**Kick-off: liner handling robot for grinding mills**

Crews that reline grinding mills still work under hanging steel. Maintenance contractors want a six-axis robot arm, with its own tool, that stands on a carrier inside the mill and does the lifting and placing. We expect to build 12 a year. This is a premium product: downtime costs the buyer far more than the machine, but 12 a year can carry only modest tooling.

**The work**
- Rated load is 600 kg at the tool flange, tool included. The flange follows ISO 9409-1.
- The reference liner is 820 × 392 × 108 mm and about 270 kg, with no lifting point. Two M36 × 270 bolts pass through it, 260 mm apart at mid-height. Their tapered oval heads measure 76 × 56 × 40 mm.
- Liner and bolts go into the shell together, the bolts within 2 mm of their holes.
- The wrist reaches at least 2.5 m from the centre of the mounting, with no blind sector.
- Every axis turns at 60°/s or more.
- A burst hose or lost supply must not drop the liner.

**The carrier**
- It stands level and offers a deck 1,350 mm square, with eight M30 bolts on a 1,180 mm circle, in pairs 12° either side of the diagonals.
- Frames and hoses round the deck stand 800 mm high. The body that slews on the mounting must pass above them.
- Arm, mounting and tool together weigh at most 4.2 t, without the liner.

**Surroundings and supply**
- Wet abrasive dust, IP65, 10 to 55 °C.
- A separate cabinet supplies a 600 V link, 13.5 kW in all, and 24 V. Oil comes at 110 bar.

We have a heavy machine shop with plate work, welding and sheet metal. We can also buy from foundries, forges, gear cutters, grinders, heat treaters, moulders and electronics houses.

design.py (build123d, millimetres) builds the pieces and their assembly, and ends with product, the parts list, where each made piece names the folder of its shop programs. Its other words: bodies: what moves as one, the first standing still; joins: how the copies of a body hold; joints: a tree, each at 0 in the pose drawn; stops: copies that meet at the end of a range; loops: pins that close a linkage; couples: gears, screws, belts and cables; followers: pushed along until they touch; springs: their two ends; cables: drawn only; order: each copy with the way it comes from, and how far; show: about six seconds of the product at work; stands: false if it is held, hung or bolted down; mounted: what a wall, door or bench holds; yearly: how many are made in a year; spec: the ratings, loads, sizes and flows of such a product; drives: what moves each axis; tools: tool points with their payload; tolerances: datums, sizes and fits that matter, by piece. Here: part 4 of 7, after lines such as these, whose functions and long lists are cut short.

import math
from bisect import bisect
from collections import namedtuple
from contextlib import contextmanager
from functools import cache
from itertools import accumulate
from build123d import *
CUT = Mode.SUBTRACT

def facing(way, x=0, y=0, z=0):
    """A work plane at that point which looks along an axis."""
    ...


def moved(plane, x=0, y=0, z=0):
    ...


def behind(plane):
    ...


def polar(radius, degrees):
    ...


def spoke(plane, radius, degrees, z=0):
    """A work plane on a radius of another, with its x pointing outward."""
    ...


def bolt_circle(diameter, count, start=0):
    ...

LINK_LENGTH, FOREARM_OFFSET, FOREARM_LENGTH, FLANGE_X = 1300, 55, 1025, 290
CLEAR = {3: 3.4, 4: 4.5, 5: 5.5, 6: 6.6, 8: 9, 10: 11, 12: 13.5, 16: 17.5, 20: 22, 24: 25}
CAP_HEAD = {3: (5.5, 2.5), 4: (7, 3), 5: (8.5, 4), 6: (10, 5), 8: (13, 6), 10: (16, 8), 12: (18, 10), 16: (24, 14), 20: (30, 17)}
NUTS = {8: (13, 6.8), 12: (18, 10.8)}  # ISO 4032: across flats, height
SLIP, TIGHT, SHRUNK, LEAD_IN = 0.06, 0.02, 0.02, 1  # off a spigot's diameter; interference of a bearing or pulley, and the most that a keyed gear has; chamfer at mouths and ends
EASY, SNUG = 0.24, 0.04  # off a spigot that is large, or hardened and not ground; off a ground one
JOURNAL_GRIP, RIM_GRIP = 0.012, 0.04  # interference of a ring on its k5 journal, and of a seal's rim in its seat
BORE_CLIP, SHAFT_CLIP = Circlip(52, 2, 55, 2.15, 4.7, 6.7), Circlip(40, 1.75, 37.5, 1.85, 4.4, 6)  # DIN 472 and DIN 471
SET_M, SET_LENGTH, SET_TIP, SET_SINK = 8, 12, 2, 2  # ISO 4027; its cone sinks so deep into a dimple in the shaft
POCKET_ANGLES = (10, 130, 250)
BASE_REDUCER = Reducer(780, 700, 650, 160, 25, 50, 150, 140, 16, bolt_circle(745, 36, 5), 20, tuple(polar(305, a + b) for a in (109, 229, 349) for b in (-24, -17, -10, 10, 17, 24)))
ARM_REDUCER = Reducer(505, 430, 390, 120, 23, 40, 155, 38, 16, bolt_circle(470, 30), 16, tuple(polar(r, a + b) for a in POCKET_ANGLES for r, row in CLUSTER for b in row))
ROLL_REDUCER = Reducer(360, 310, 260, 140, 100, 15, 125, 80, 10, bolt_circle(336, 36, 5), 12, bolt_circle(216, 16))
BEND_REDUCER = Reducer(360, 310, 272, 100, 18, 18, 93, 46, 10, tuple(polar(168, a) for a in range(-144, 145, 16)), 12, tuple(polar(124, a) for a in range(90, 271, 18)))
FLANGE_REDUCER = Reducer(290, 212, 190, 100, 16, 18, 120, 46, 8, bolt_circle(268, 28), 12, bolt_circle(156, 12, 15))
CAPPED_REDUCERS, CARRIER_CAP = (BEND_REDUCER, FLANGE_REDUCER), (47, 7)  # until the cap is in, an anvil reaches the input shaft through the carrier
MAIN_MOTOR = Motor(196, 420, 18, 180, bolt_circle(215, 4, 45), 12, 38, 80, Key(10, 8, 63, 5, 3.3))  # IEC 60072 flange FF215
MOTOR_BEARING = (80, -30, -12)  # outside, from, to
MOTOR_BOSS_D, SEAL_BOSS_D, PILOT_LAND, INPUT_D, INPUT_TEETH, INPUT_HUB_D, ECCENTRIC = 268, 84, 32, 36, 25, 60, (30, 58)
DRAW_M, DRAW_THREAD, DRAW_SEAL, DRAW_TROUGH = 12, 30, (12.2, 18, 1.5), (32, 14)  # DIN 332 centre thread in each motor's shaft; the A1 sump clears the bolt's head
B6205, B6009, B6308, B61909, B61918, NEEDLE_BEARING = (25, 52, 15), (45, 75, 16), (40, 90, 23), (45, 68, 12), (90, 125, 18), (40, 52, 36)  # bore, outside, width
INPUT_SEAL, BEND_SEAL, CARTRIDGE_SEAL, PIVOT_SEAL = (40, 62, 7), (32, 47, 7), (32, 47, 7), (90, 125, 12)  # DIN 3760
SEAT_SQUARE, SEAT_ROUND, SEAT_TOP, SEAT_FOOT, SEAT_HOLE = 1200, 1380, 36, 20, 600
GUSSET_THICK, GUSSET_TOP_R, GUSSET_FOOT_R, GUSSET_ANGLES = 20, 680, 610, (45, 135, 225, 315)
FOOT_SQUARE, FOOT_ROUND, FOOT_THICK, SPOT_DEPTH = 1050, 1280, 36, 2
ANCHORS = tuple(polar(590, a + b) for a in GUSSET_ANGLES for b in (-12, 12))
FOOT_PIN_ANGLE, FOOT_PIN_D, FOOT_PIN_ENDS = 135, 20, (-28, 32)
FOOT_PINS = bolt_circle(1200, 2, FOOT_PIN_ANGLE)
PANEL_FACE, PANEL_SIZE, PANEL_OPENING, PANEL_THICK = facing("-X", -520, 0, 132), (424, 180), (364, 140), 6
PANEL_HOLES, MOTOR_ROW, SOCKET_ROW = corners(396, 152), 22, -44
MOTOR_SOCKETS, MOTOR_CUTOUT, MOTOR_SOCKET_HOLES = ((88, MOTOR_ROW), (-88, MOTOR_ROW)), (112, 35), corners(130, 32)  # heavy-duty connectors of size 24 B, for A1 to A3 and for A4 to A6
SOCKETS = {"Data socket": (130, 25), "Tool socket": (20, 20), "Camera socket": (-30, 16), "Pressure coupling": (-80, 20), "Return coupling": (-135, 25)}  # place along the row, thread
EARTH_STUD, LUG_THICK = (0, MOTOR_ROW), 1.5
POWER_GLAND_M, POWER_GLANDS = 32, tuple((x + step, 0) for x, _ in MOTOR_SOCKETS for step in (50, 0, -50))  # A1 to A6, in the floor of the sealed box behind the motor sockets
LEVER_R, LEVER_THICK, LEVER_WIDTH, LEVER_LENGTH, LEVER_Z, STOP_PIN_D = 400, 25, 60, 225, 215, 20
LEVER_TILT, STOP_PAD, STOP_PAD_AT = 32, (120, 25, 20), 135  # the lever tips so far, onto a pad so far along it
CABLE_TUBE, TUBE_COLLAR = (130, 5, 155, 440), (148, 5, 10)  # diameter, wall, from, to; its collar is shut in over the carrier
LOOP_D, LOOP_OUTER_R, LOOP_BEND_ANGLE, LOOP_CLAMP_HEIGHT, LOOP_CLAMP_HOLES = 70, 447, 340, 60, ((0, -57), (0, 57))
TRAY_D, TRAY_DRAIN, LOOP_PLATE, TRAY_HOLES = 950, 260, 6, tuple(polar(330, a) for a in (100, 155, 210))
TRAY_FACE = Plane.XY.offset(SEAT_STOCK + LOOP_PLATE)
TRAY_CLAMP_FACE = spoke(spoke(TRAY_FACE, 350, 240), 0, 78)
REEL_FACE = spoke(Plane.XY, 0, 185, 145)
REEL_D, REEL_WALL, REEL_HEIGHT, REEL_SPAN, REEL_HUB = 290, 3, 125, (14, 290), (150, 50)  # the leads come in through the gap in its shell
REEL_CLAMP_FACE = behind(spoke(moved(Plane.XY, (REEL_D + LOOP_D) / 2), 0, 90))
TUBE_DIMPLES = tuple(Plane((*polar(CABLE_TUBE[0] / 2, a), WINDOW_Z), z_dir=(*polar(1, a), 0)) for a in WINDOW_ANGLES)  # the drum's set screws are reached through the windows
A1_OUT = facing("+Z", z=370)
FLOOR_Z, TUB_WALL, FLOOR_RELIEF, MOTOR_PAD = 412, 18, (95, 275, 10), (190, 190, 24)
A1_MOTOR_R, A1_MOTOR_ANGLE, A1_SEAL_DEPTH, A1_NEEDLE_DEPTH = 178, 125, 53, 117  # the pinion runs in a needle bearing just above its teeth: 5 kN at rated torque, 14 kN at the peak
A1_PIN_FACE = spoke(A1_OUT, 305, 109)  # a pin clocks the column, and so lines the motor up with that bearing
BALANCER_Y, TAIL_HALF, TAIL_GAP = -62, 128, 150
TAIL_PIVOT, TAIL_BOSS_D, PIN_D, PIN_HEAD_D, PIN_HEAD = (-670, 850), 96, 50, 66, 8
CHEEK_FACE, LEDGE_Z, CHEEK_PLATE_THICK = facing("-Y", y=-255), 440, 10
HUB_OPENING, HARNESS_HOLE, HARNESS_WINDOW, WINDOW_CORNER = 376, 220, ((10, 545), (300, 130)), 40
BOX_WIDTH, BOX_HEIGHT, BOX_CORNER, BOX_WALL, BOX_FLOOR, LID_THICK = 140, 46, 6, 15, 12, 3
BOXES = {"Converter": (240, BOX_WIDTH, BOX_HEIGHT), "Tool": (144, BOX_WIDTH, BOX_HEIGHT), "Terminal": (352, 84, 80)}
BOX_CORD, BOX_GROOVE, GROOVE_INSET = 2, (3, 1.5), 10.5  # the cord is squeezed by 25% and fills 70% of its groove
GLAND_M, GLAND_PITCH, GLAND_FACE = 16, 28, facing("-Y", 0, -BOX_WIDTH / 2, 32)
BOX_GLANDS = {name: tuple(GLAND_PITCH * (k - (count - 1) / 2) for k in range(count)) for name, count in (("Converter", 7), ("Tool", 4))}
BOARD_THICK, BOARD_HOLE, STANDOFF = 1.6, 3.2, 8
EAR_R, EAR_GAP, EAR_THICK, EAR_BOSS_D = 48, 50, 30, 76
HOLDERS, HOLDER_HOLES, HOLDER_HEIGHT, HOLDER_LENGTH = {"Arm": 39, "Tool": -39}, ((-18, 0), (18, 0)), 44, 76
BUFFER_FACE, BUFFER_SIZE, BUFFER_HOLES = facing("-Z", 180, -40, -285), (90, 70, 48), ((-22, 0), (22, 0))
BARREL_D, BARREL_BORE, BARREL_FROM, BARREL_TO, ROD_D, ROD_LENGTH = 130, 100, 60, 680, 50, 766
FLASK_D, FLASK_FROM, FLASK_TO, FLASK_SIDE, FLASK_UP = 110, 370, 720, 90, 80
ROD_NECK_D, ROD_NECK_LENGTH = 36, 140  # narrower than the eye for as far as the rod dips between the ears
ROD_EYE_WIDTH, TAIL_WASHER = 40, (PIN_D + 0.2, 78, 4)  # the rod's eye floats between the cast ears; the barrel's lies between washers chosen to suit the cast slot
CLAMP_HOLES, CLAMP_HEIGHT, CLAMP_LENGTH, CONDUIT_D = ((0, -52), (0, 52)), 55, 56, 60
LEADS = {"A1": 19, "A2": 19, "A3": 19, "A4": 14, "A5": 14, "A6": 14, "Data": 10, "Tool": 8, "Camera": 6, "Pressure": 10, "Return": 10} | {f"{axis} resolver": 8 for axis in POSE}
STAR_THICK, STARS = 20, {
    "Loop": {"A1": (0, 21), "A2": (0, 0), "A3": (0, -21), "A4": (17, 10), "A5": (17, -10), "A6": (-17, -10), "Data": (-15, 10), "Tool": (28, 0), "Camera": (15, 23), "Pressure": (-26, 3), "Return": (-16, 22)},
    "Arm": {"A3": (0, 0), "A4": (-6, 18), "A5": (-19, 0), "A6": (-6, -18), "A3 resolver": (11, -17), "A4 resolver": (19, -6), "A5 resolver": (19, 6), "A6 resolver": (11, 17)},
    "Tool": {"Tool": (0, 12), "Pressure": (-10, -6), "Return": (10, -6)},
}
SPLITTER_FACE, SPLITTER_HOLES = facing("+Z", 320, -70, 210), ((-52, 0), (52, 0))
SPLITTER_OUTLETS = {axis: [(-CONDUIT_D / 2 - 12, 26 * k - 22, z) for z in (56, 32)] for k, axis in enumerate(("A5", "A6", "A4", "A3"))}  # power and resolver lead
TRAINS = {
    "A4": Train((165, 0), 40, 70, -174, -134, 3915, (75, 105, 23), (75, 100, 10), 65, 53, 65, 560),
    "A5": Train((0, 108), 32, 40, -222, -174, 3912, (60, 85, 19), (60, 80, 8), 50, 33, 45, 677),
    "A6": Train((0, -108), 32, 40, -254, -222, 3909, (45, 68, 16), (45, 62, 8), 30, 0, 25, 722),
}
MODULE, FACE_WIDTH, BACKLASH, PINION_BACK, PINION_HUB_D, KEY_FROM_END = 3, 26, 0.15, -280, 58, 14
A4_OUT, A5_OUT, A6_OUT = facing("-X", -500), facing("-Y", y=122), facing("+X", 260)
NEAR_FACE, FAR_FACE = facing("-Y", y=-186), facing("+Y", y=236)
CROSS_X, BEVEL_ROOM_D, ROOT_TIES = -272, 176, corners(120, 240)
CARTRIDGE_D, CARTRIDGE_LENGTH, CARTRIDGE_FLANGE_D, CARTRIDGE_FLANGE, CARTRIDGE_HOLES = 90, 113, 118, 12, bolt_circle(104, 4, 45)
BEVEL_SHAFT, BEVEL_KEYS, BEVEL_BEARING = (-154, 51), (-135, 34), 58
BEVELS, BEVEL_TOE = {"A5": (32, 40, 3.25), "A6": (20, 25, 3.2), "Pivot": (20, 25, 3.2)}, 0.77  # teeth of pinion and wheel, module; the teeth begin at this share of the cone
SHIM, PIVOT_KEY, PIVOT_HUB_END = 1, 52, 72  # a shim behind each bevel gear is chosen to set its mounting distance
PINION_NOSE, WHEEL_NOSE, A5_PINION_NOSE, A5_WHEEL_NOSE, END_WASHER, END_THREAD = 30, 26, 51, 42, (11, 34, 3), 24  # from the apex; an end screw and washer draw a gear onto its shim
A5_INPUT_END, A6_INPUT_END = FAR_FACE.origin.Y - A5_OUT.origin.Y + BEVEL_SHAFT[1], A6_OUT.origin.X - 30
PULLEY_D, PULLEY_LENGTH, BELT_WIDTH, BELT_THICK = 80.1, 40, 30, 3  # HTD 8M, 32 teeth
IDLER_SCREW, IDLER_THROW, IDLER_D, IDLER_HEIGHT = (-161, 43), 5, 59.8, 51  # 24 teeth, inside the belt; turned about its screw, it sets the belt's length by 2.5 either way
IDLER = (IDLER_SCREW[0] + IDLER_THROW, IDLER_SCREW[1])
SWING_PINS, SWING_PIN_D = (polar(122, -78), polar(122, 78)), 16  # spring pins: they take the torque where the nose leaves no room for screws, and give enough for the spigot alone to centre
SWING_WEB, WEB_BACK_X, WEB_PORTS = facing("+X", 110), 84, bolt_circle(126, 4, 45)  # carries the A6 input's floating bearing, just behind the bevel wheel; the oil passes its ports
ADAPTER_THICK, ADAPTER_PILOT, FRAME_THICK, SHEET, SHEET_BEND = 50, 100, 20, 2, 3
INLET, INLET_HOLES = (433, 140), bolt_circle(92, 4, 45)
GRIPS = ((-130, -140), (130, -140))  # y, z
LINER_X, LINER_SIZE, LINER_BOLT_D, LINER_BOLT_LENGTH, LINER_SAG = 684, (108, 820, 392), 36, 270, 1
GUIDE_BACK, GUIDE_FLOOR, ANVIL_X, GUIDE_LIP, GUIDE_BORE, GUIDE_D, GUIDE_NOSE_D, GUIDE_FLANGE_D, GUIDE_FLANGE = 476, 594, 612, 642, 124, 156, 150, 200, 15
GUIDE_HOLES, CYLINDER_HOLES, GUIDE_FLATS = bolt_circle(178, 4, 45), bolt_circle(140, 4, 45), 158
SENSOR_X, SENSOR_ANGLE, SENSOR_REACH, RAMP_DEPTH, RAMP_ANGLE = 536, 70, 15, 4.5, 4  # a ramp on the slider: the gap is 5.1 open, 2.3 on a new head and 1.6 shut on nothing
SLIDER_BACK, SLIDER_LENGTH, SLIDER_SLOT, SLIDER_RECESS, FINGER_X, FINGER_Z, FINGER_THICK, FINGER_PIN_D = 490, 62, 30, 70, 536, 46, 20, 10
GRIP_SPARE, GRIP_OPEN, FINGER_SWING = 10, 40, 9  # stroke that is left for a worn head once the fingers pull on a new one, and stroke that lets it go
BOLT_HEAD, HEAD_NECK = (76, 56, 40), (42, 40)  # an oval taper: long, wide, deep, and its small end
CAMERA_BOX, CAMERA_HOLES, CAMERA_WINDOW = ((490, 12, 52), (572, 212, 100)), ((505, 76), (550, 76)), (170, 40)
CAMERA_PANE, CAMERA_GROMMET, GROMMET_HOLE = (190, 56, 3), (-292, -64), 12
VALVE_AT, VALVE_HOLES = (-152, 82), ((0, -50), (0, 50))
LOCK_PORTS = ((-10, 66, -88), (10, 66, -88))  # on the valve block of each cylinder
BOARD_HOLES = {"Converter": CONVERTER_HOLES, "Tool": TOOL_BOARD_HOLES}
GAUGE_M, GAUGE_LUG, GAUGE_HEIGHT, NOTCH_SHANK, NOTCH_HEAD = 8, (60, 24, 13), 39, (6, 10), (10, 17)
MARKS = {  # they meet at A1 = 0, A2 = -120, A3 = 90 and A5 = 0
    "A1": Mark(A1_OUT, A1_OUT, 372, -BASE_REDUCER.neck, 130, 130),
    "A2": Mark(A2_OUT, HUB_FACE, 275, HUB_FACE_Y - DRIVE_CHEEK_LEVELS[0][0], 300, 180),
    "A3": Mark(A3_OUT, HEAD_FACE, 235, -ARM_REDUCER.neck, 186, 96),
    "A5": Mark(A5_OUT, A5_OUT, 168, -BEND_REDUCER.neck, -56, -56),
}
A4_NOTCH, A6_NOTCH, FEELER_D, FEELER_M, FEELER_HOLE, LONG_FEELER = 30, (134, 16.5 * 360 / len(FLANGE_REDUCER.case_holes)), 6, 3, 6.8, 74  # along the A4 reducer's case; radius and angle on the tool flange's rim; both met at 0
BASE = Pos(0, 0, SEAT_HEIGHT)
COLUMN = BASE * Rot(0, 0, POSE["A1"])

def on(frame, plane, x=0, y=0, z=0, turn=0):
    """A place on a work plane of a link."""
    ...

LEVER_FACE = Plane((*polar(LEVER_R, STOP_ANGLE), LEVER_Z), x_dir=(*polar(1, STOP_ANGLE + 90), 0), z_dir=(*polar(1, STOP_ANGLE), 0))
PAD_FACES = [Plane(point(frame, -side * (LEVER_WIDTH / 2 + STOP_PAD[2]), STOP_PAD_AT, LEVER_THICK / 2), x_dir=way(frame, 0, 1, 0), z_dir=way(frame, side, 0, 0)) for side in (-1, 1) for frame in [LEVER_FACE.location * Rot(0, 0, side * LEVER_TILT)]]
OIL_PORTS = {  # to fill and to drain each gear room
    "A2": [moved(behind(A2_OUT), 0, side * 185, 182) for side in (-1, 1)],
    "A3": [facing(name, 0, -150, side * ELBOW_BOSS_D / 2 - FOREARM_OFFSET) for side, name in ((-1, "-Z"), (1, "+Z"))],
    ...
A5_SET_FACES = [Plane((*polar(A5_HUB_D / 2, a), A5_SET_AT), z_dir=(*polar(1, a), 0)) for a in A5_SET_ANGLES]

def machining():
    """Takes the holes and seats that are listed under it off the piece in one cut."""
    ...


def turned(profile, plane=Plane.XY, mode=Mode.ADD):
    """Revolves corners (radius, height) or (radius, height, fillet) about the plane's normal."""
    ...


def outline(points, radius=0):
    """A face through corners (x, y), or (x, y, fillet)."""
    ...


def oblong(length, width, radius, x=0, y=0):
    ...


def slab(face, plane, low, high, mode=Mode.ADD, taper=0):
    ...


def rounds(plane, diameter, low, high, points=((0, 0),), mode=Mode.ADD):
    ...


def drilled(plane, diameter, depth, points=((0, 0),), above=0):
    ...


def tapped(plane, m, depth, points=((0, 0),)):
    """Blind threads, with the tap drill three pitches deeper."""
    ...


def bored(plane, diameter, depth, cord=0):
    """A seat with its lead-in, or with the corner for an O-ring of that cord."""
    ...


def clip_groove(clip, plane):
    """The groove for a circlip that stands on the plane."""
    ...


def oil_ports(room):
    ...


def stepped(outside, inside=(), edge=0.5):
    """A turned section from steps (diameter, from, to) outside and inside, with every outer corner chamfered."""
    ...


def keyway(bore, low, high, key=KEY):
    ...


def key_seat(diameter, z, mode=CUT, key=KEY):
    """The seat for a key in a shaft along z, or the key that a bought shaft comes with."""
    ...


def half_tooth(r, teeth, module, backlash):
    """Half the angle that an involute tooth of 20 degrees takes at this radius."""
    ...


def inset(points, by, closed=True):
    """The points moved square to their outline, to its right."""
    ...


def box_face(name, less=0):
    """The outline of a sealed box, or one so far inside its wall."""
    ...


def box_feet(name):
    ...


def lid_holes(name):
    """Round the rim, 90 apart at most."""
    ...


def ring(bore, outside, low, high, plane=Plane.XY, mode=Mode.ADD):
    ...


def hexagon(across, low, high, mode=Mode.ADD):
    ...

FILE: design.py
@cache
def make_screw(standard, m, length):
    shank = [(m / 2, 0), (m / 2, 0.5 - length), (m / 2 - 0.5, -length), (0, -length)]
    with BuildPart() as part:
        if standard == "ISO4017":
            turned([(0, 0), *shank])
            hexagon(1.5 * m, 0, 0.625 * m)
        elif standard == "ISO7380":
            turned([(0, 0.55 * m), (0.42 * m, 0.55 * m), (0.875 * m, 0.2 * m, 0.2 * m), (0.875 * m, 0), *shank])
            hexagon(m - 2, 0.22 * m, m, CUT)
        else:
            head, key = CAP_HEAD[m]
            turned([(0, m), (head / 2 - m / 10, m), (head / 2, 0.9 * m), (head / 2, 0), *shank])
            hexagon(key, 0.45 * m, m, CUT)
    return part.part


@cache
def make_ring(bore, outside, thick):
    with BuildPart() as part:
        ring(bore, outside, 0, thick)
    return part.part


@cache
def make_dowel(d, length):
    with BuildPart() as part:
        turned(stepped([(d, 0, length)], edge=d / 10))
    return part.part


def make_set_screw():
    """Its origin is on the face of the shaft."""
    top = SET_LENGTH - SET_SINK
    with BuildPart() as part:
        turned([(0, -SET_SINK), (SET_TIP / 2, -SET_SINK), (SET_M / 2, (SET_M - SET_TIP) / 2 - SET_SINK), (SET_M / 2, top), (0, top)])
        hexagon(SET_M / 2, top - 4, top, CUT)
    return part.part


def make_circlip(clip):
    """As it sits in its groove."""
    out, gap = math.copysign(1, clip.d - clip.groove), 16
    eyes = [polar((clip.groove + out * clip.lug) / 2, side * gap) for side in (-1, 1)]
    with BuildPart() as part:
        ring(*sorted((clip.groove, clip.groove + 2 * out * clip.back)), 0, clip.thick)
        slab(outline([(0, 0), polar(clip.d, -gap), polar(clip.d, gap)]), Plane.XY, 0, clip.thick, CUT)
        rounds(Plane.XY, clip.lug - 0.4, 0, clip.thick, eyes)
        rounds(Plane.XY, 2.5, 0, clip.thick, eyes, CUT)
    return part.part


def make_spring_pin(d, length, wall):
    """As fitted; free, it is 0.5 larger."""
    with BuildPart() as part:
        turned(stepped([(d, 0, length)], [(d - 2 * wall, 0, length)], LEAD_IN))
        slab(oblong(d, wall / 2, 0, d / 2), Plane.XY, 0, length, CUT)
    return part.part


def make_foot_pin(relieved):
    """Pressed into the seat, a slip fit in the base. The relieved one only clocks it."""
    low, high = FOOT_PIN_ENDS
    r, head = FOOT_PIN_D / 2, (FOOT_PIN_D - SNUG) / 2
    with BuildPart() as part:
        turned([(0, low), (r - 1, low), (r, low + 2), (r, 0), (head, 0), (head, high - 10), (head - 3, high), (0, high)])
        for side in (-1, 1) if relieved else ():
            slab(outline([(side * x, y) for x, y in ((2, -12), (12, -12), (12, 12), (2, 12), (8, 0))]), Plane.XY, 0, high, CUT)
    return part.part


def make_nut(m):
    across, height = NUTS[m]
    with BuildPart() as part:
        hexagon(across, 0, height)
        rounds(Plane.XY, m, 0, height, mode=CUT)
    return part.part


@cache
def make_o_ring(bore, cord):
    with BuildPart() as part:
        Torus((bore + cord) / 2, cord / 2)
    return part.part


@cache
def make_plug(size):
    m, _, length = size
    with BuildPart() as part:
        turned(stepped([(m, -length, 0)]))
        hexagon(m / 2, -length / 2, 0, CUT)
    return part.part


@cache
def make_key():
    with BuildPart() as part:
        key_seat(0, 0, Mode.ADD)
    return part.part


def raceway(bore, outside, width, play=0, back=0):
    land = bore / 2 + 0.16 * (outside - bore) + play
    return [(land, back), (land, width / 4), (land - width / 10, width / 2, width / 3), (land, 3 * width / 4), (land, width - back)]


@cache
def make_inner_ring(bore, outside, width, grip=JOURNAL_GRIP):
    with BuildPart() as part:
        turned([((bore - grip) / 2, 0), *raceway(bore, outside, width), ((bore - grip) / 2, width)])
    return part.part


@cache
def make_outer_ring(bore, outside, width):
    """With the balls and shields, which lie below its faces."""
    shield, rim = outside / 2 - 0.15 * (outside - bore), outside / 2
    with BuildPart() as part:
        turned([(shield, 0.3), (shield, 0), (rim, 0), (rim, width), (shield, width), (shield, width - 0.3), *raceway(bore, outside, width, 0.03, 0.3)[::-1]])
    return part.part


def make_needle_bearing():
    """The outer ring with its two rows of needles, which run on the hardened shank."""
    bore, outside, width = NEEDLE_BEARING
    with BuildPart() as part:
        turned(stepped([(outside, 0, width)], [(bore + SNUG, 0, width)], 0.6))
        for z in (0, width / 2, width):
            rounds(Plane.XY, bore + 2, z - 2, z + 2, mode=CUT)
    return part.part


@cache
def make_lip_seal(bore, seat, width):
    """Its lip and its open side, which face the oil, are at z = 0."""
    outside = seat + RIM_GRIP
    with BuildPart() as part:
        turned([(bore / 2, 0), (bore / 2 + 3, 0), (bore / 2 + 3, width - 2), (outside / 2 - 2, width - 2), (outside / 2 - 2, 0), (outside / 2, 0), (outside / 2, width), (bore / 2 + 1, width), (bore / 2, 2)])
    return part.part


def make_end_cap(d, thick):
    with BuildPart() as part:
        turned(stepped([(d + RIM_GRIP, 0, thick)]))
        drilled(Plane.XY.offset(thick), d - 5, thick - 2)
    return part.part


def races(unit):
    """The section of a reducer's two main bearings, and the level that each stands on."""
    side = round(min(unit.carrier / 18, unit.length / 7))
    return side, (-unit.out_m * 2 - 2 - side, 32 - unit.length)

@cache
def make_reducer_case(unit):
    flange, body, inside, top = unit.flange / 2, (unit.body - SLIP) / 2, unit.carrier / 2, -unit.neck
    with BuildPart() as part:
        turned([(inside + 6, -4), (body - 1, -4), (body, -5), (body, top), (flange - 1, top), (flange, top - 1), (flange, top - unit.thick), (body, top - unit.thick), (body, 1 - unit.length), (body - 1, -unit.length), (inside, -unit.length), (inside, -12), (inside + 6, -12)])
        drilled(Plane.XY.offset(top), CLEAR[unit.case_m], unit.thick, unit.case_holes)
        if unit is ROLL_REDUCER:
            ring(unit.bore, unit.carrier, 21.5 - unit.length, 24.5 - unit.length)  # the case turns here, and seals on the input
            slab(outline([(body - 2, 0), (body + 1, -3), (body + 1, 3)]), Plane.XY, -A4_NOTCH - 8, 8 - A4_NOTCH, CUT)
            oil_ports("A4")
        if unit is BASE_REDUCER:  # its sump, with a standpipe round the cable tube
            ring(unit.bore - 6, unit.body - 4, -unit.length - 8, -unit.length)
            ring(unit.bore - 6, unit.bore - 1, -unit.length, -10)
            width, depth = DRAW_TROUGH
            ring(2 * A1_MOTOR_R - width - 12, 2 * A1_MOTOR_R + width + 12, -unit.length - depth - 6, -unit.length)
            ring(2 * A1_MOTOR_R - width, 2 * A1_MOTOR_R + width, -unit.length - depth, -unit.length, mode=CUT)
            rounds(OIL_PORTS["A1"][1], 32, -14, 0)
            oil_ports("A1")
        if unit is FLANGE_REDUCER:
            drilled(Plane.XY.offset(top), FEELER_HOLE, unit.thick, [polar(*A6_NOTCH)])
        if mark := MARKS.get({BASE_REDUCER: "A1", ARM_REDUCER: "A3", BEND_REDUCER: "A5"}.get(unit)):
            drilled(Plane.XY.offset(top), NOTCH_SHANK[0], NOTCH_SHANK[1] + 2, [polar(mark.radius, mark.notch_angle)])
    return part.part


@cache
def make_reducer_bearing(unit):
    side, _ = races(unit)
    with BuildPart() as part:
        turned(stepped([(unit.carrier, 0, side)], [(unit.carrier - 2 * side, 0, side)], LEAD_IN))
    return part.part


@cache
def make_reducer_seal(unit):
    """A radial seal, with its lip drawn as it stands free."""
    r = unit.carrier / 2
    with BuildPart() as part:
        turned([(r + 0.5, 0), (r + 6, 0), (r + 6, 8), (r + 1, 8), (r - 0.9, 3), (r - 0.9, 2)])
    return part.part


@cache
def make_reducer_carrier(unit):
    """Output flange, lobed discs and rear plate; on the main axes also the three crankshafts with their spur gears."""
    (side, levels), back = races(unit), 25 - unit.length
    with BuildPart() as part:
        turned(stepped([(unit.carrier - 0.2, back, 0), (unit.pilot - SLIP, 0, 4)], [(unit.bore, back, 4)], LEAD_IN))
        if unit is ARM_REDUCER:
            rounds(Plane.XY, unit.bore + 4, -2, 2)
        if unit in CAPPED_REDUCERS:
            bored(Plane.XY.offset(4), *CARRIER_CAP)
        for z in levels:
            ring(unit.carrier - 2 * side - 0.1, unit.carrier + 2, z - 0.05, z + side + 0.05, mode=CUT)
        drilled(Plane.XY, unit.out_m, 2 * unit.out_m - 2, unit.out_holes)
        if unit is BEND_REDUCER:
            drilled(Plane.XY, SWING_PIN_D, 20, SWING_PINS)
        if unit in (ARM_REDUCER, BASE_REDUCER):
            centre, gear, start = (104, 170, POCKET_ANGLES[0] + 60) if unit is ARM_REDUCER else (235, 150, 52)
            cranks = bolt_circle(2 * centre, 3, start)
            drilled(Plane.XY, 62, 14, cranks)
            rounds(Plane.XY, 34, -14, -5, cranks)
            rounds(Plane.XY, 40, back - 24, back, cranks)
            rounds(Plane.XY, gear, back - 20, back - 4, cranks)
        else:
            rounds(facing("-Z"), unit.bore + 16, ECCENTRIC[0] - 0.05, ECCENTRIC[1] + 0.05, mode=CUT)
        if unit is BASE_REDUCER:
            ring(unit.bore + 10, 2 * A1_MOTOR_R - INPUT_D - 4, back - 20, back)
            pinion = spoke(Plane.XY, A1_MOTOR_R, A1_MOTOR_ANGLE)
            bored(pinion, INPUT_SEAL[1], A1_SEAL_DEPTH)
            bored(pinion.offset(-A1_SEAL_DEPTH), NEEDLE_BEARING[1] - TIGHT, A1_NEEDLE_DEPTH - A1_SEAL_DEPTH)
            clip_groove(BORE_CLIP, pinion.offset(NEEDLE_BEARING[2] - A1_NEEDLE_DEPTH))
            drilled(pinion, NEEDLE_BEARING[0] + 3, unit.length)
            drilled(A1_PIN_FACE.offset(-A1_OUT.origin.Z), FOOT_PIN_D, 2 - FOOT_PIN_ENDS[0])
    return part.part


def make_input_gear(length):
    """A main reducer's input: a keyed hub on the motor's shaft, the pinion cut on its far end, and a bore for the draw bolt."""
    hub, shank = MAIN_MOTOR.reach + 8, length - INPUT_TEETH - 2
    with BuildPart() as part:
        turned(stepped([(INPUT_HUB_D, 6, hub), (INPUT_SEAL[0], hub, shank), (INPUT_D, shank, length)], edge=LEAD_IN))
        bored(facing("-Z", z=6), MAIN_MOTOR.shaft, MAIN_MOTOR.reach - 5)
        rounds(Plane.XY, CLEAR[DRAW_M], 0, length, mode=CUT)
        keyway(MAIN_MOTOR.shaft, 0, MAIN_MOTOR.reach, MAIN_MOTOR.key)
        with Locations((0, 0, length)), PolarLocations(INPUT_D / 2, 16):
            Box(7, 3, 2 * INPUT_TEETH, mode=CUT)
    return part.part


def eccentric_steps(unit, start, end):
    low, high = ECCENTRIC
    return [(unit.bore - 0.1, start, low), (unit.bore + 15.9, low, high), (unit.bore - 0.1, high, end)]


def make_a4_input():
    t = TRAINS["A4"]
    reach = t.end - FOREARM_LENGTH - A4_OUT.origin.X
    with BuildPart() as part:
        turned(stepped(eccentric_steps(ROLL_REDUCER, 0, 103), [(t.d - SHRUNK, 0, reach), (t.bore + 4, reach, 103)]))
        keyway(t.d, 0, reach)
    return part.part


def input_shaft(unit, tail, key):
    """The eccentric shaft of a wrist reducer, from its output face backward; tail gives the diameter and the end of each step behind it."""
    ends = [unit.length - 2, *(z for _, z in tail)]
    turned(stepped([*eccentric_steps(unit, 4, ends[0]), *[(d, low, high) for (d, high), low in zip(tail, ends)]]))
    key_seat(B6205[0], key)
    tapped(Plane.XY.offset(ends[-1]), 10, END_THREAD)


def make_a5_input():
    seat = FAR_FACE.origin.Y - A5_OUT.origin.Y
    with BuildPart() as part:
        input_shaft(BEND_REDUCER, [(BEND_SEAL[0], seat + CARTRIDGE_FLANGE - B6205[2]), (B6205[0], A5_INPUT_END)], seat + BEVEL_KEYS[1])
    return part.part


def make_a6_input():
    apex = A6_OUT.origin.X
    with BuildPart() as part:
        input_shaft(FLANGE_REDUCER, [(B6308[0] + 10, apex - WEB_BACK_X - B6308[2]), (B6308[0], apex - PIVOT_HUB_END - SHIM), (B6205[0], A6_INPUT_END)], apex - PIVOT_KEY)
        clip_groove(SHAFT_CLIP, Plane.XY.offset(apex - WEB_BACK_X))
    return part.part


@cache
def make_bevel(name, large, bore, hub, nose, end, seat=None):
    """One gear of a lapped set, with its apex at the origin. Its spiral teeth are drawn straight"""
    *counts, module = BEVELS[name]
    teeth, mate = counts[::-1] if large else counts
    cos, sin = polar(1, math.degrees(math.atan2(teeth, mate)))
    pitch_r, fit = module * teeth / cos / 2, (bore - SHRUNK) / 2
    on_back_cone = lambda r, across=0: Vector(r * cos, across, module * mate / 2 + (pitch_r - r) * sin)
    back, root, tip = (on_back_cone(pitch_r + k * module) for k in (-2.5, -1.25, 1))
    rim = [(p.X, p.Z) for p in (root * BEVEL_TOE - Vector(1, 0, 0), tip * BEVEL_TOE, tip, back)]
    radii = [pitch_r + k * module for k in (-1.25, -0.6, 0, 0.6, 1.3)]
    flank = lambda side: [on_back_cone(*polar(r, side * (180 * cos / teeth - half_tooth(r, teeth / cos, module, BACKLASH)))) for r in radii]
    left, right = flank(-1), flank(1)
    gap = lambda share: Face(Wire([Edge.make_spline([p * share for p in points]) for points in (left, right)] + [Edge.make_line(left[k] * share, right[k] * share) for k in (0, -1)]))
    with BuildPart() as part:
        turned([(fit, nose), (bore / 2 + 5.5, nose), *rim, (hub / 2, back.Z), (hub / 2, end - 2), (0.62 * bore + 1, end - 2), (0.62 * bore + 1, end), (fit, end)])
        cutter = loft([gap(BEVEL_TOE - 0.1), gap(1.05)], ruled=True, mode=Mode.PRIVATE)
        with PolarLocations(0, teeth, 180 if large else 180 / teeth):
            add(cutter, mode=CUT)
        if seat:
            rounds(Plane.XY, seat[1] - TIGHT, 0, BEVEL_BEARING + seat[2], mode=CUT)
            rounds(Plane.XY, seat[1] - 5, 0, BEVEL_BEARING + seat[2] + 2, mode=CUT)
            clip_groove(BORE_CLIP, Plane.XY.offset(BEVEL_BEARING - BORE_CLIP.thick))  # its circlip is chosen to leave the ring no play
            for face in A5_SET_FACES:
                drilled(face, SET_M, SET_LENGTH)
        keyway(bore, 0, end)
    return part.part


@cache
def make_pulley(flanged):
    """Pulleys and belts are drawn without their teeth"""
    end = PULLEY_LENGTH
    rim = [(90, 4, 6.5), (PULLEY_D, 6.5, end - 2.5), (90, end - 2.5, end)] if flanged else [(PULLEY_D, 4, end)]
    with BuildPart() as part:
        turned(stepped([(32, 0, 4), *rim], [(B6205[0] - TIGHT, 0, end)], 0.3))
        keyway(B6205[0], 0, end)
    return part.part


def belt_face(grown):
    """The outline that runs round both pulleys and the idler, so far outside them."""
    wheels = [(Vector(CROSS_X, 0), PULLEY_D / 2), (Vector(0, 0), PULLEY_D / 2), (Vector(IDLER), IDLER_D / 2)]
    spans = list(zip(wheels, wheels[1:] + wheels))
    normals = [math.degrees(math.atan2((b - a).Y, (b - a).X) - math.acos((r - s) / (b - a).length)) for (a, r), (b, s) in spans]
    rim = lambda wheel, angle: wheel[0] + Vector(polar(wheel[1] + grown, angle))
    with BuildSketch(mode=Mode.PRIVATE) as sketch:
        with BuildLine():
            for (here, there), meets, leaves in zip(spans, normals[-1:] + normals, normals):
                ThreePointArc(rim(here, meets), rim(here, meets + (leaves - meets) % 360 / 2), rim(here, leaves))
                Line(rim(here, leaves), rim(there, leaves))
        make_face()
    return sketch.face()


@cache
def make_belt():
    with BuildPart() as part:
        slab(belt_face(BELT_THICK), Plane.XY, 0, BELT_WIDTH)
        slab(belt_face(0.05), Plane.XY, 0, BELT_WIDTH, CUT)
    return part.part


@cache
def make_idler_hub():
    with BuildPart() as part:
        turned(stepped([(32, 0, 17), (26, 17, IDLER_HEIGHT - 3), (32, IDLER_HEIGHT - 3, IDLER_HEIGHT)]))
        rounds(Plane.XY, CLEAR[10], 0, IDLER_HEIGHT, [(-IDLER_THROW, 0)], CUT)
    return part.part


@cache
def make_idler_roller():
    low, step, high = 17.1, IDLER_HEIGHT - 3.1, IDLER_HEIGHT - 0.5
    with BuildPart() as part:
        turned(stepped([(IDLER_D, low, high)], [(26.1, low, step), (33, step, high)]))
    return part.part


def rotor_steps(motor, play=0):
    """Resolver, journal, brake disc, magnets and drive end."""
    s, back = motor.square, -motor.length
    return [(d + play * gap, low, high) for d, gap, low, high in ((44, 2, back + 12, back + 34), (30, 0.1, back + 34, back + 56), (0.62 * s, 2, back + 56, back + 68), (30, 2, back + 68, back + 100), (0.55 * s, 2, back + 100, -44), (motor.shaft + 7, 0.1, -44, 6))]


def motor_plugs(motor):
    """Where the power and the resolver lead leave their plugs, toward the drive end."""
    return [(motor.square / 2 + 24, side * motor.square / 6, 110 - motor.length) for side in (-1, 1)]


@cache
def make_motor(motor):
    s, back = motor.square, -motor.length
    octagon = lambda across, cut: outline([(i * a, j * b) for i, j, order in ((1, 1, 1), (-1, 1, -1), (-1, -1, 1), (1, -1, -1)) for a, b in ((across / 2, across / 2 - cut), (across / 2 - cut, across / 2))[::order]])
    with BuildPart() as part:
        slab(octagon(s - 16, 0.24 * s), Plane.XY, back, back + 20)
        chamfer(part.faces().sort_by(Axis.Z)[0].edges(), 6)
        slab(octagon(s, 0.1 * s), Plane.XY, -motor.flange, 0)
        slab(octagon(s - 4, 0.2 * s), Plane.XY, back + 100, -motor.flange)
        slab(octagon(s, 0.2 * s), Plane.XY, back + 20, back + 100)
        with BuildSketch(Plane.XY.offset(back + 20)), PolarLocations(0.55 * s, 4, 45), GridLocations(0, 0.2 * s, 1, 2):  # a rib on each side of the screws' channels
            RectangleRounded(10, 4, 1)
        extrude(amount=motor.length - motor.flange - 20)
        for side in (facing("+Y", z=0.6 * back), facing("-Y", z=0.6 * back)):  # plugs in the lifting threads
            rounds(side, 14, s / 2 - 4, s / 2)
            slab(outline(bolt_circle(7, 6)), side, s / 2 - 3, s / 2, CUT)
        drilled(facing("-Z", z=back), 11, 5, cap_screws := bolt_circle(0.7 * s, 4, 45))
        rounds(Plane.XY, 8.5, back + 0.5, back + 5, cap_screws)
        rounds(Plane.XY, 2.2 * motor.m, back, -motor.flange, motor.holes, CUT)
        drilled(Plane.XY, CLEAR[motor.m], motor.flange, motor.holes)
        rounds(Plane.XY, motor.pilot - SLIP, 0, 4)
        for (x, y, z), d in zip(motor_plugs(motor), (32, 26)):
            rounds(facing("+X", 0, y, z - 56), d, s / 2 - 2, x + d / 2 + 2)
            rounds(Plane.XY, d - 4, z - 56, z, [(x, y)])
        with machining():
            for d, low, high in rotor_steps(motor, 1):
                rounds(Plane.XY, d, low - 0.1, high + 0.1, mode=CUT)
            rounds(Plane.XY, *MOTOR_BEARING, mode=CUT)
    return part.part


def make_motor_bearing(motor):
    outside, low, high = MOTOR_BEARING
    with BuildPart() as part:
        ring(rotor_steps(motor)[-1][0] + SNUG, outside - SNUG, low, high)
    return part.part


@cache
def make_rotor(motor):
    with BuildPart() as part:
        turned(stepped([*rotor_steps(motor), (motor.shaft - SNUG, 6, motor.reach)]))
        tapped(Plane.XY.offset(motor.reach), DRAW_M, DRAW_THREAD)
        key_seat(motor.shaft, motor.reach / 2 + 4, Mode.ADD, motor.key)
    return part.part


def make_balancer_barrel():
    """Along z from the tail pin, with y upward."""
    side, up, half = FLASK_SIDE, FLASK_UP, TAIL_GAP / 2 - TAIL_WASHER[2] - 0.25
    with BuildPart() as part:
        rounds(facing("+X"), 96, -half, half)
        turned([(0, 20), (40, 20), (BARREL_D / 2, BARREL_FROM + 10), (BARREL_D / 2, BARREL_TO, 10), (0, BARREL_TO)])
        slab(outline([(-50, 0), (50, 0), (side + 45, up - 30), (side + 45, up + 40), (-side - 45, up + 40), (-side - 45, up - 30)], 12), Plane.XY, FLASK_FROM - 24, FLASK_FROM + 10)
        for x in (-side, side):
            turned([(0, FLASK_FROM), (FLASK_D / 2, FLASK_FROM, 30), (FLASK_D / 2, FLASK_TO - 20, 40), (12, FLASK_TO - 20), (12, FLASK_TO), (0, FLASK_TO)], moved(Plane.XY, x, up))
            guard = [(up + 30, FLASK_FROM - 18), (up + FLASK_D / 2 + 7, FLASK_FROM + 30), (up + FLASK_D / 2 + 7, FLASK_TO - 30), (up + 20, FLASK_TO + 40)]
            slab(outline(guard + inset(guard, 5, False)[::-1]), facing("+X", x), -25, 25)
        rounds(Plane.XY, BARREL_BORE, BARREL_FROM + 20, BARREL_TO - 45, mode=CUT)
        rounds(Plane.XY, ROD_D + 0.1, BARREL_TO - 50, BARREL_TO, mode=CUT)
        rounds(facing("+X"), PIN_D + 0.04, -TAIL_GAP, TAIL_GAP, mode=CUT)
    return part.part


def make_balancer_rod():
    with BuildPart() as part:
        rounds(facing("+X"), 90, -ROD_EYE_WIDTH / 2, ROD_EYE_WIDTH / 2)
        for side in ("+X", "-X"):  # the faces of its spherical bearing
            ring(PIN_D + 6, 66, ROD_EYE_WIDTH / 2 - 4, ROD_EYE_WIDTH / 2, facing(side), CUT)
        turned(stepped([(BARREL_BORE - 0.1, -ROD_LENGTH, 50 - ROD_LENGTH), (ROD_D, 50 - ROD_LENGTH, -ROD_NECK_LENGTH), (ROD_NECK_D, -ROD_NECK_LENGTH, -36)]))
        rounds(facing("+X"), PIN_D + 0.04, -EAR_GAP, EAR_GAP, mode=CUT)
    return part.part


@cache
def make_socket(hole):
    with BuildPart() as part:
        turned(stepped([(hole, -12, 0), (hole + 14, 0, 5), (hole + 4, 5, 34)]))
        drilled(Plane.XY.offset(34), hole - 4, 22)
        rounds(Plane.XY, hole / 12, 12, 26, bolt_circle(hole / 2, 6))
        slab(oblong(4, 4, 0, hole / 2 - 2), Plane.XY, 12, 32)
    return part.part


def make_motor_socket():
    """A flanged housing with a row of contact modules, a coding pin and two locking levers."""
    length, width = (size - 1 for size in MOTOR_CUTOUT)
    with BuildPart() as part:
        slab(oblong(140, 43, 4), Plane.XY, 0, 4)
        slab(oblong(120, 43, 4), Plane.XY, 4, 28)
        slab(oblong(length, width, 3), Plane.XY, -24, 0)
        slab(oblong(length, width, 3), Plane.XY, 10, 28, CUT)
        rounds(Plane.XY, 6, 10, 26, [(16 * k - 40, y) for k in range(5) for y in (-8, 8)])
        rounds(Plane.XY, 2.5, 10, 22, [(x, y) for x in (37, 43) for y in (-9, 0, 9)])
        rounds(Plane.XY, 4, 10, 28, [(-51, 12)])
        for side in (-1, 1):
            slab(oblong(22, 51, 3, side * 46), Plane.XY, 6, 10)
        drilled(Plane.XY.offset(4), CLEAR[4], 4, MOTOR_SOCKET_HOLES)
    return part.part


def make_coupling(hole):
    with BuildPart() as part:
        turned(stepped([(hole, -12, 0), (hole + 2, 0, 30), (hole - 2, 30, 34), (hole + 2, 34, 44)], [(6, -12, 44)]))
        hexagon(hole + 7, 0, 10)
        rounds(Plane.XY, 6, 0, 10, mode=CUT)
    return part.part


def make_earth_lug():
    with BuildPart() as part:
        slab(oblong(30, 16, 8, 7), Plane.XY, 0, LUG_THICK)
        rounds(Plane.XY, 8, 0, 18, [(16, 0)])
        rounds(Plane.XY, 8.4, 0, LUG_THICK, mode=CUT)
    return part.part


def edge_guard(opening):
    """A rubber channel round an opening in the cheek plate; opening gives its outline, grown by so much."""
    with BuildPart() as part:
        slab(opening(0), Plane.XY, 0, CHEEK_PLATE_THICK)
        for low in (-2, CHEEK_PLATE_THICK):
            slab(opening(8), Plane.XY, low, low + 2)
        slab(opening(-3), Plane.XY, -2, CHEEK_PLATE_THICK + 2, CUT)
    return part.part


def make_window_guard():
    length, width = HARNESS_WINDOW[1]
    return edge_guard(lambda by: oblong(length + 2 * by, width + 2 * by, WINDOW_CORNER + by))


def make_shoulder_guard():
    return edge_guard(lambda by: Face(Wire.make_circle(HARNESS_HOLE / 2 + by)))


def make_tube_guard():
    """A rubber channel on the cable tube's upper rim."""
    inner, outer = CABLE_TUBE[0] / 2 - CABLE_TUBE[1], CABLE_TUBE[0] / 2 + 1
    with BuildPart() as part:
        turned([(inner - 2, -10), (inner, -10), (inner, 0), (outer, 0), (outer, -10), (outer + 2, -10), (outer + 2, 4, 4), (inner - 2, 4, 4)])
    return part.part


def make_grommet():
    with BuildPart() as part:
        turned(stepped([(GROMMET_HOLE + 1.6, -2, 0), (GROMMET_HOLE, 0, SHEET), (GROMMET_HOLE + 6, SHEET, SHEET + 2)], [(LEADS["Camera"] + 1, -2, SHEET + 2)]))
    return part.part


def make_star(name, d):
    with BuildPart() as part:
        rounds(Plane.XY, d, 0, STAR_THICK)
        for lead, at in STARS[name].items():
            rounds(Plane.XY, LEADS[lead], 0, STAR_THICK, [at], CUT)
    return part.part


@cache
def make_gland(m, across, height, bore):
    with BuildPart() as part:
        turned(stepped([(m, -10, 0), (m + 3, 0, height)]))
        hexagon(across, 0, 5)
        rounds(Plane.XY, bore, -10, height, mode=CUT)
    return part.part


@cache
def make_standoff():
    with BuildPart() as part:
        hexagon(5.5, 0, STANDOFF)
        rounds(Plane.XY, 3, -6, 0)
        drilled(Plane.XY.offset(STANDOFF), 3, 6)
    return part.part


def make_box_seal(name):
    path = box_face(name, GROOVE_INSET).outer_wire()
    with BuildPart() as part:
        with BuildSketch(Plane(path @ 0, z_dir=path % 0)):
            Circle(BOX_CORD / 2)
        sweep(path=path)
    return part.part


@cache
def make_stop_pad():
    with BuildPart() as part:
        slab(oblong(*STOP_PAD[:2], 0), Plane.XY, 0, STOP_PAD[2])
    return part.part


def make_buffer():
    length, width, height = BUFFER_SIZE
    with BuildPart() as part:
        slab(oblong(length, width, 6), Plane.XY, 0, height)
        chamfer(part.faces().sort_by(Axis.Z)[-1].edges(), 4)
        slab(oblong(4, width, 0), Plane.XY, 16, height, CUT)
        drilled(Plane.XY.offset(height), 19, height - 16, BUFFER_HOLES)
        drilled(Plane.XY.offset(16), CLEAR[10], 16, BUFFER_HOLES)
    return part.part


@cache
def make_bumper(d, height, m):
    with BuildPart() as part:
        turned(stepped([(m, -2 * m, 0), (d, 0, height)]))
    return part.part


def clamp_ear(plane, rim, low, high):
    """A slit through a clamp's ring, and the ears and screw that draw it shut."""
    middle = (low + high) / 2
    slab(oblong(26, 18, 2, rim + 5), plane, middle - 10, middle + 10)
    slab(oblong(rim, 2, 0, rim), plane, low, high, CUT)
    rounds(Plane(plane.from_local_coords((rim + 9, 0, middle)), z_dir=-plane.y_dir), 6, -9, 9)
    rounds(Plane(plane.from_local_coords((rim + 9, 0, middle)), z_dir=-plane.y_dir), 10, 9, 15)


@cache
def make_clamp(d, height, holes):
    half = CLAMP_LENGTH / 2
    with BuildPart() as part:
        slab(oblong(40, d + 64, 6), Plane.XY, 0, 12)
        slab(oblong(36, d, 0), Plane.XY, 12, 30)
        through = facing("+X", z=height)
        turned(stepped([(d + (14 if k % 2 else 24), 8 * k - half, 8 * k + 8 - half) for k in range(7)], edge=1.5), through)
        clamp_ear(Plane(through.origin, x_dir=(0, 0, 1), z_dir=through.z_dir), d / 2 + 12, -half, half)
        rounds(through, d, -half, half, mode=CUT)
        drilled(Plane.XY.offset(12), CLEAR[8], 12, holes)
    return part.part


def make_holder():
    half, rim = HOLDER_LENGTH / 2, CONDUIT_D / 2 + 8
    with BuildPart() as part:
        slab(oblong(56, 30, 4), Plane.XY, 0, 20)
        through = facing("+X", z=HOLDER_HEIGHT)
        turned(stepped([(2 * rim, -half, half)], edge=2), through)
        clamp_ear(Plane(through.origin, x_dir=(0, 0, 1), z_dir=through.z_dir), rim, -half, half)
        rounds(through, CONDUIT_D, -half, half, mode=CUT)
        drilled(facing("-Z"), 6, 12, HOLDER_HOLES)
    return part.part


def make_breather():
    with BuildPart() as part:
        turned(stepped([(12, -10, 0), (20, 0, 10), (30, 10, 28)], edge=LEAD_IN))
        hexagon(24, 0, 8)
        rounds(Plane.XY, 6, -10, 20, mode=CUT)
        rounds(facing("+Y", z=17), 4, -15, 15, mode=CUT)
    return part.part


def make_splitter():
    with BuildPart() as part:
        slab(oblong(124, 40, 6), Plane.XY, 0, 12)
        turned(stepped([(CONDUIT_D + 14, -60, -36), (CONDUIT_D + 8, -36, 70)], edge=3), facing("+Y", z=44))
        for outlets in SPLITTER_OUTLETS.values():
            for at, d in zip(outlets, (24, 14)):
                rounds(facing("-X", *at), d, -24, 0)
        drilled(Plane.XY.offset(12), CLEAR[8], 12, SPLITTER_HOLES)
    return part.part


def make_inlet():
    with BuildPart() as part:
        turned(stepped([(108, 0, 10), (CONDUIT_D + 14, 10, 30), (CONDUIT_D + 34, 30, 56)], [(CONDUIT_D, 0, 56)], 2))
        for angle in (0, 180):
            clamp_ear(spoke(Plane.XY, 0, angle), CONDUIT_D / 2 + 17, 30, 56)
        drilled(Plane.XY.offset(10), 6, 10, INLET_HOLES)
    return part.part


def make_eye_bolt():
    with BuildPart() as part:
        turned(stepped([(20, -30, 0), (40, 0, 14)]))  # DIN 580 M20
        with Locations(facing("+Y", z=36)):
            Torus(28, 8)
    return part.part


def make_gauge():
    with BuildPart() as part:
        turned(stepped([(3, -GAUGE_LUG[2] - 1, -12), (GAUGE_M, -12, 0), (16, 0, 22), (18, 22, 34)]))
    return part.part


def make_long_gauge():
    with BuildPart() as part:
        turned(stepped([(GAUGE_M, -12, 0), (20, 0, 40), (14, 40, 70), (18, 70, 94)]))
        slab(outline(bolt_circle(24, 6, 30)), Plane.XY, 2, 24)
        drilled(facing("-Z", z=-12), FEELER_M, 10)
    return part.part


def make_feeler():
    """Its 90 degree point dips 1.5 into the notch."""
    r, point = FEELER_D / 2, 0.5
    with BuildPart() as part:
        turned([(0, -LONG_FEELER), (point, -LONG_FEELER), (r, r - point - LONG_FEELER), (r, -12), (FEELER_M / 2, -12), (FEELER_M / 2, -5), (0, -5)])
    return part.part


def make_notch_pin():
    (shank, depth), (head, height) = NOTCH_SHANK, NOTCH_HEAD
    with BuildPart() as part:
        turned(stepped([(shank, -depth, 0), (head, 0, height)]))
        slab(outline([(0, height - 2), (3, height + 1), (-3, height + 1)]), facing("+X"), -head, head, CUT)
    return part.part


@cache
def make_cylinder():
    """Along z, with its flange on the guide's back. Its own check valve and accumulator keep it shut if a hose bursts or the supply fails."""
    with BuildPart() as part:
        turned(stepped([(72, -105, -15), (GUIDE_D, -15, 0), (GUIDE_BORE - SLIP, 0, 3)], edge=LEAD_IN))
        slab(oblong(44, 76, 3, 0, 60), facing("+Y"), 26, LOCK_PORTS[0][1])
        turned([(0, 0), (12, 0), (12, 8), (30, 8, 16), (30, 66, 24), (0, 66)], facing("+Y", 0, LOCK_PORTS[0][1], -44))
        drilled(Plane.XY, CLEAR[8], 15, CYLINDER_HOLES)
        rounds(Plane.XY, 50, -44 - GRIP_OPEN - GRIP_SPARE, -22, mode=CUT)
        rounds(Plane.XY, 28.1, -22, 3, mode=CUT)
    return part.part


@cache
def make_piston():
    shoulder = SLIDER_BACK - GUIDE_BACK
    with BuildPart() as part:
        turned(stepped([(49.9, -44 - GRIP_OPEN, -22 - GRIP_OPEN), (28, -22 - GRIP_OPEN, shoulder), (16, shoulder, shoulder + 22)]))
    return part.part


@cache
def make_sensor():
    with BuildPart() as part:
        turned(stepped([(12, -SENSOR_REACH, 22), (10, 22, 32)]))
        hexagon(17, 0, 4)
    return part.part


def make_camera():
    (x0, y0, z0), (x1, y1, z1) = CAMERA_BOX
    with BuildPart() as part:
        slab(oblong(x1 - x0, z1 - z0, 5, (x0 + x1) / 2, (z0 + z1) / 2), facing("-Y"), -y1, -y0)
        drilled(facing("+X", x1), 32, 3, [(y, (z0 + z1) / 2) for y in (y0 + 40, y1 - 40)])
        rounds(facing("-Y", y=y1), 6, 0, 14, CAMERA_HOLES, CUT)
    return part.part


def make_camera_pane():
    with BuildPart() as part:
        slab(oblong(*CAMERA_PANE[:2], 8), Plane.XY, -CAMERA_PANE[2], 0)
    return part.part


def make_valve():
    """Two valves in series: oil reaches the cylinders' opening side and the pilots of their check valves only while both have current."""
    with BuildPart() as part:
        slab(oblong(80, 124, 3), Plane.XY, 0, 30)
        for y in (-19, 19):
            slab(oblong(46, 34, 3, 0, y), Plane.XY, 30, 76)
            rounds(facing("+X", 0, y, 56), 30, 0, 58)
        drilled(Plane.XY.offset(30), CLEAR[8], 30, VALVE_HOLES)
    return part.part


def bolt_head(plane, play=0, mode=Mode.ADD):
    long, wide, deep = BOLT_HEAD
    with BuildPart(mode=Mode.PRIVATE) as head:
        with BuildSketch(plane):
            Ellipse(wide / 2 + play, long / 2 + play)
        with BuildSketch(plane.offset(deep)):
            Ellipse(HEAD_NECK[1] / 2 + play, HEAD_NECK[0] / 2 + play)
        loft()
    add(head.part, mode=mode)


def make_liner():
    thick, length, height = LINER_SIZE
    with BuildPart() as part:
        slab(oblong(length, height, 0, 0, GRIPS[0][1]), Plane.XY, 0, thick)
        chamfer(part.edges(), 3)
        rounds(Plane.XY, LINER_BOLT_D + 2 * LINER_SAG, 0, thick, GRIPS, CUT)
        for at in GRIPS:
            bolt_head(moved(Plane.XY, *at), 0.3, CUT)
    return part.part


@cache
def make_liner_bolt():
    with BuildPart() as part:
        bolt_head(Plane.XY)
        turned(stepped([(LINER_BOLT_D, 10, LINER_BOLT_LENGTH)], edge=3))
    return part.part


# ================================================================ where each copy stands, and on which body
PLACES, SCREWS = {}, {}


def place(name, body, *spots):
    PLACES.setdefault(name, []).extend((body, spot) for spot in spots)


def screws(name, size, body, frame, plane, points, under=0):
    """A set of screws whose heads stand so far off a work plane."""
    SCREWS[name] = size if len(size) == 3 else ("ISO4762", *size)
    place(name, body, *[on(frame, plane, x, y, under) for x, y in points])


def bearing(name, inner_body, outer_body, spot):
    place(f"{name} inner ring", inner_body, spot)
    place(f"{name} outer ring", outer_body, spot)


def reducer(name, unit, case_body, case, carrier_body, carrier):
    place(f"{name} reducer case", case_body, case)
    place(f"{name} reducer bearing", case_body, *[case * Pos(0, 0, z) for z in races(unit)[1]])
    place(f"{name} reducer seal", case_body, case * Pos(0, 0, -12))
    place(f"{name} reducer carrier", carrier_body, carrier)
    if unit in CAPPED_REDUCERS:
        place("Carrier cap", carrier_body, on(carrier, facing("-Z", z=4)))


def copies(name, piece):
    return [spot * piece for _, spot in PLACES[name]]


def shifted(points, x, y):
    return [(u + x, v + y) for u, v in points]


def boxed_board(name, body, box, wall):
    """A board in its sealed box, which is screwed on from behind a wall that thick."""
    place(f"{name} box", body, box)
    screws(f"{name} box screw", (6, wall + 15), body, box, facing("-Z"), box_feet(name), wall)
    place("Cable gland", body, *[on(box, GLAND_FACE, x) for x in BOX_GLANDS[name]])
    place("Standoff", body, *[box * Pos(x, y, BOX_FLOOR) for x, y in BOARD_HOLES[name]])
    place(f"{name} board", body, box * Pos(0, 0, BOX_FLOOR + STANDOFF))
    screws("Board screw", (3, 6), body, box, Plane.XY, BOARD_HOLES[name], BOX_FLOOR + STANDOFF + BOARD_THICK)
    place(f"{name} lid seal", body, box * Pos(0, 0, BOX_HEIGHT - BOX_GROOVE[1] + BOX_CORD / 2))
    place(f"{name} lid", body, box * Pos(0, 0, BOX_HEIGHT))
    screws("Lid screw", (4, 12), body, box, Plane.XY, lid_holes(name), BOX_HEIGHT + LID_THICK)


def clamped(name, body, spot, height=CLAMP_HEIGHT, holes=CLAMP_HOLES, star=None):
    """A conduit's clamp, with a star in its mouth if the conduit starts there."""
    place(name, body, spot)
    screws("Clamp screw", (8, 20), body, spot, Plane.XY, holes, 12)
    if star:
        place(f"{star} star", body, on(spot, facing("+X", -CLAMP_LENGTH / 2, 0, height)))


# seat and base
place("Seat foot", "base", Pos())
place("Seat drum", "base", Pos(0, 0, SEAT_FOOT))

place("Seat gusset", "base", *[on(Rot(0, 0, a), facing("-Y", 0, GUSSET_THICK / 2, SEAT_FOOT)) for a in GUSSET_ANGLES])
place("Seat top", "base", BASE * Pos(0, 0, -SEAT_TOP))
place("Base", "base", BASE)
for pin, at in zip(("Foot dowel", "Relieved dowel"), FOOT_PINS):
    place(pin, "base", on(BASE, Plane.XY, *at, turn=FOOT_PIN_ANGLE))
place("Anchor washer", "base", *[BASE * Pos(x, y, FOOT_THICK - SPOT_DEPTH) for x, y in ANCHORS])
screws("Anchor bolt", ("ISO4017", 24, 70), "base", BASE, Plane.XY, ANCHORS, FOOT_THICK - SPOT_DEPTH + 4)
place("Connector panel", "base", on(BASE, PANEL_FACE))
screws("Panel screw", (8, 20), "base", BASE, PANEL_FACE, PANEL_HOLES, PANEL_THICK)
for at in MOTOR_SOCKETS:
    place("Motor socket", "base", on(BASE, PANEL_FACE, *at, PANEL_THICK))
    screws("Socket screw", (4, 12), "base", BASE, moved(PANEL_FACE, *at), MOTOR_SOCKET_HOLES, PANEL_THICK + 4)
for socket, (across, _) in SOCKETS.items():
    place(socket, "base", on(BASE, PANEL_FACE, across, SOCKET_ROW, PANEL_THICK))
EARTH_FACE = behind(moved(PANEL_FACE, *EARTH_STUD))
place("Earth lug", "base", on(BASE, EARTH_FACE, turn=90))
screws("Earth screw", (8, 20), "base", BASE, EARTH_FACE, [(0, 0)], LUG_THICK)
place("Earth washer", "base", on(BASE, PANEL_FACE, *EARTH_STUD, PANEL_THICK))
place("Earth nut", "base", on(BASE, PANEL_FACE, *EARTH_STUD, PANEL_THICK + 1.6))
TERMINALS = on(BASE, PANEL_FACE, 0, MOTOR_ROW, -BOXES["Terminal"][2])
place("Terminal box", "base", TERMINALS)
place("Terminal box seal", "base", on(BASE, PANEL_FACE, 0, MOTOR_ROW, BOX_CORD / 2 - BOX_GROOVE[1]))
screws("Terminal box screw", (4, 16), "base", BASE, moved(PANEL_FACE, y=MOTOR_ROW), lid_holes("Terminal"), PANEL_THICK)
place("Power gland", "base", *[on(TERMINALS, facing("-Z"), *at) for at in POWER_GLANDS])
place("Loop tray", "base", on(BASE, TRAY_FACE, z=-LOOP_PLATE))
screws("Tray screw", (8, 20), "base", BASE, TRAY_FACE, TRAY_HOLES)
clamped("Loop clamp", "base", on(BASE, TRAY_CLAMP_FACE), LOOP_CLAMP_HEIGHT, LOOP_CLAMP_HOLES, "Loop")
place("Stop lever", "stop lever", on(BASE, LEVER_FACE, z=-0.25, turn=90))
place("Lever shim", "base", *[on(BASE, LEVER_FACE, z=z) for z in (-2, LEVER_THICK)])  # chosen to suit the cast slot
place("Stop dowel", "base", on(BASE, LEVER_FACE, z=-16))
place("Stop pad", "base", *[on(BASE, face) for face in PAD_FACES])

# A1 and the column
reducer("Base", BASE_REDUCER, "base", on(BASE, A1_OUT), "column", on(COLUMN, A1_OUT))
screws("A1 case screw", (16, 80), "base", BASE, A1_OUT, BASE_REDUCER.case_holes, -BASE_REDUCER.neck)
place("Column", "column", COLUMN)
screws("A1 carrier screw", (20, 70), "column", COLUMN, Plane.XY, BASE_REDUCER.out_holes, FLOOR_Z - SPOT_DEPTH)
place("Cable tube", "column", COLUMN)
place("Tube guard", "column", COLUMN * Pos(0, 0, CABLE_TUBE[3]))
REEL = on(COLUMN, REEL_FACE)
place("Loop drum plate", "column", REEL)
place("Loop drum shell", "column", on(COLUMN, REEL_FACE, z=-REEL_HEIGHT, turn=REEL_SPAN[0]))
place("Loop drum hub", "column", COLUMN * Pos(0, 0, REEL_FACE.origin.Z + LOOP_PLATE))
place("Set screw", "column", *[on(COLUMN, face) for face in TUBE_DIMPLES])
clamped("Loop clamp", "column", on(REEL, REEL_CLAMP_FACE), LOOP_CLAMP_HEIGHT, LOOP_CLAMP_HOLES, "Loop")
place("Relieved dowel", "column", on(COLUMN, A1_PIN_FACE))
A1_PINION = on(COLUMN, spoke(A1_OUT, A1_MOTOR_R, A1_MOTOR_ANGLE))
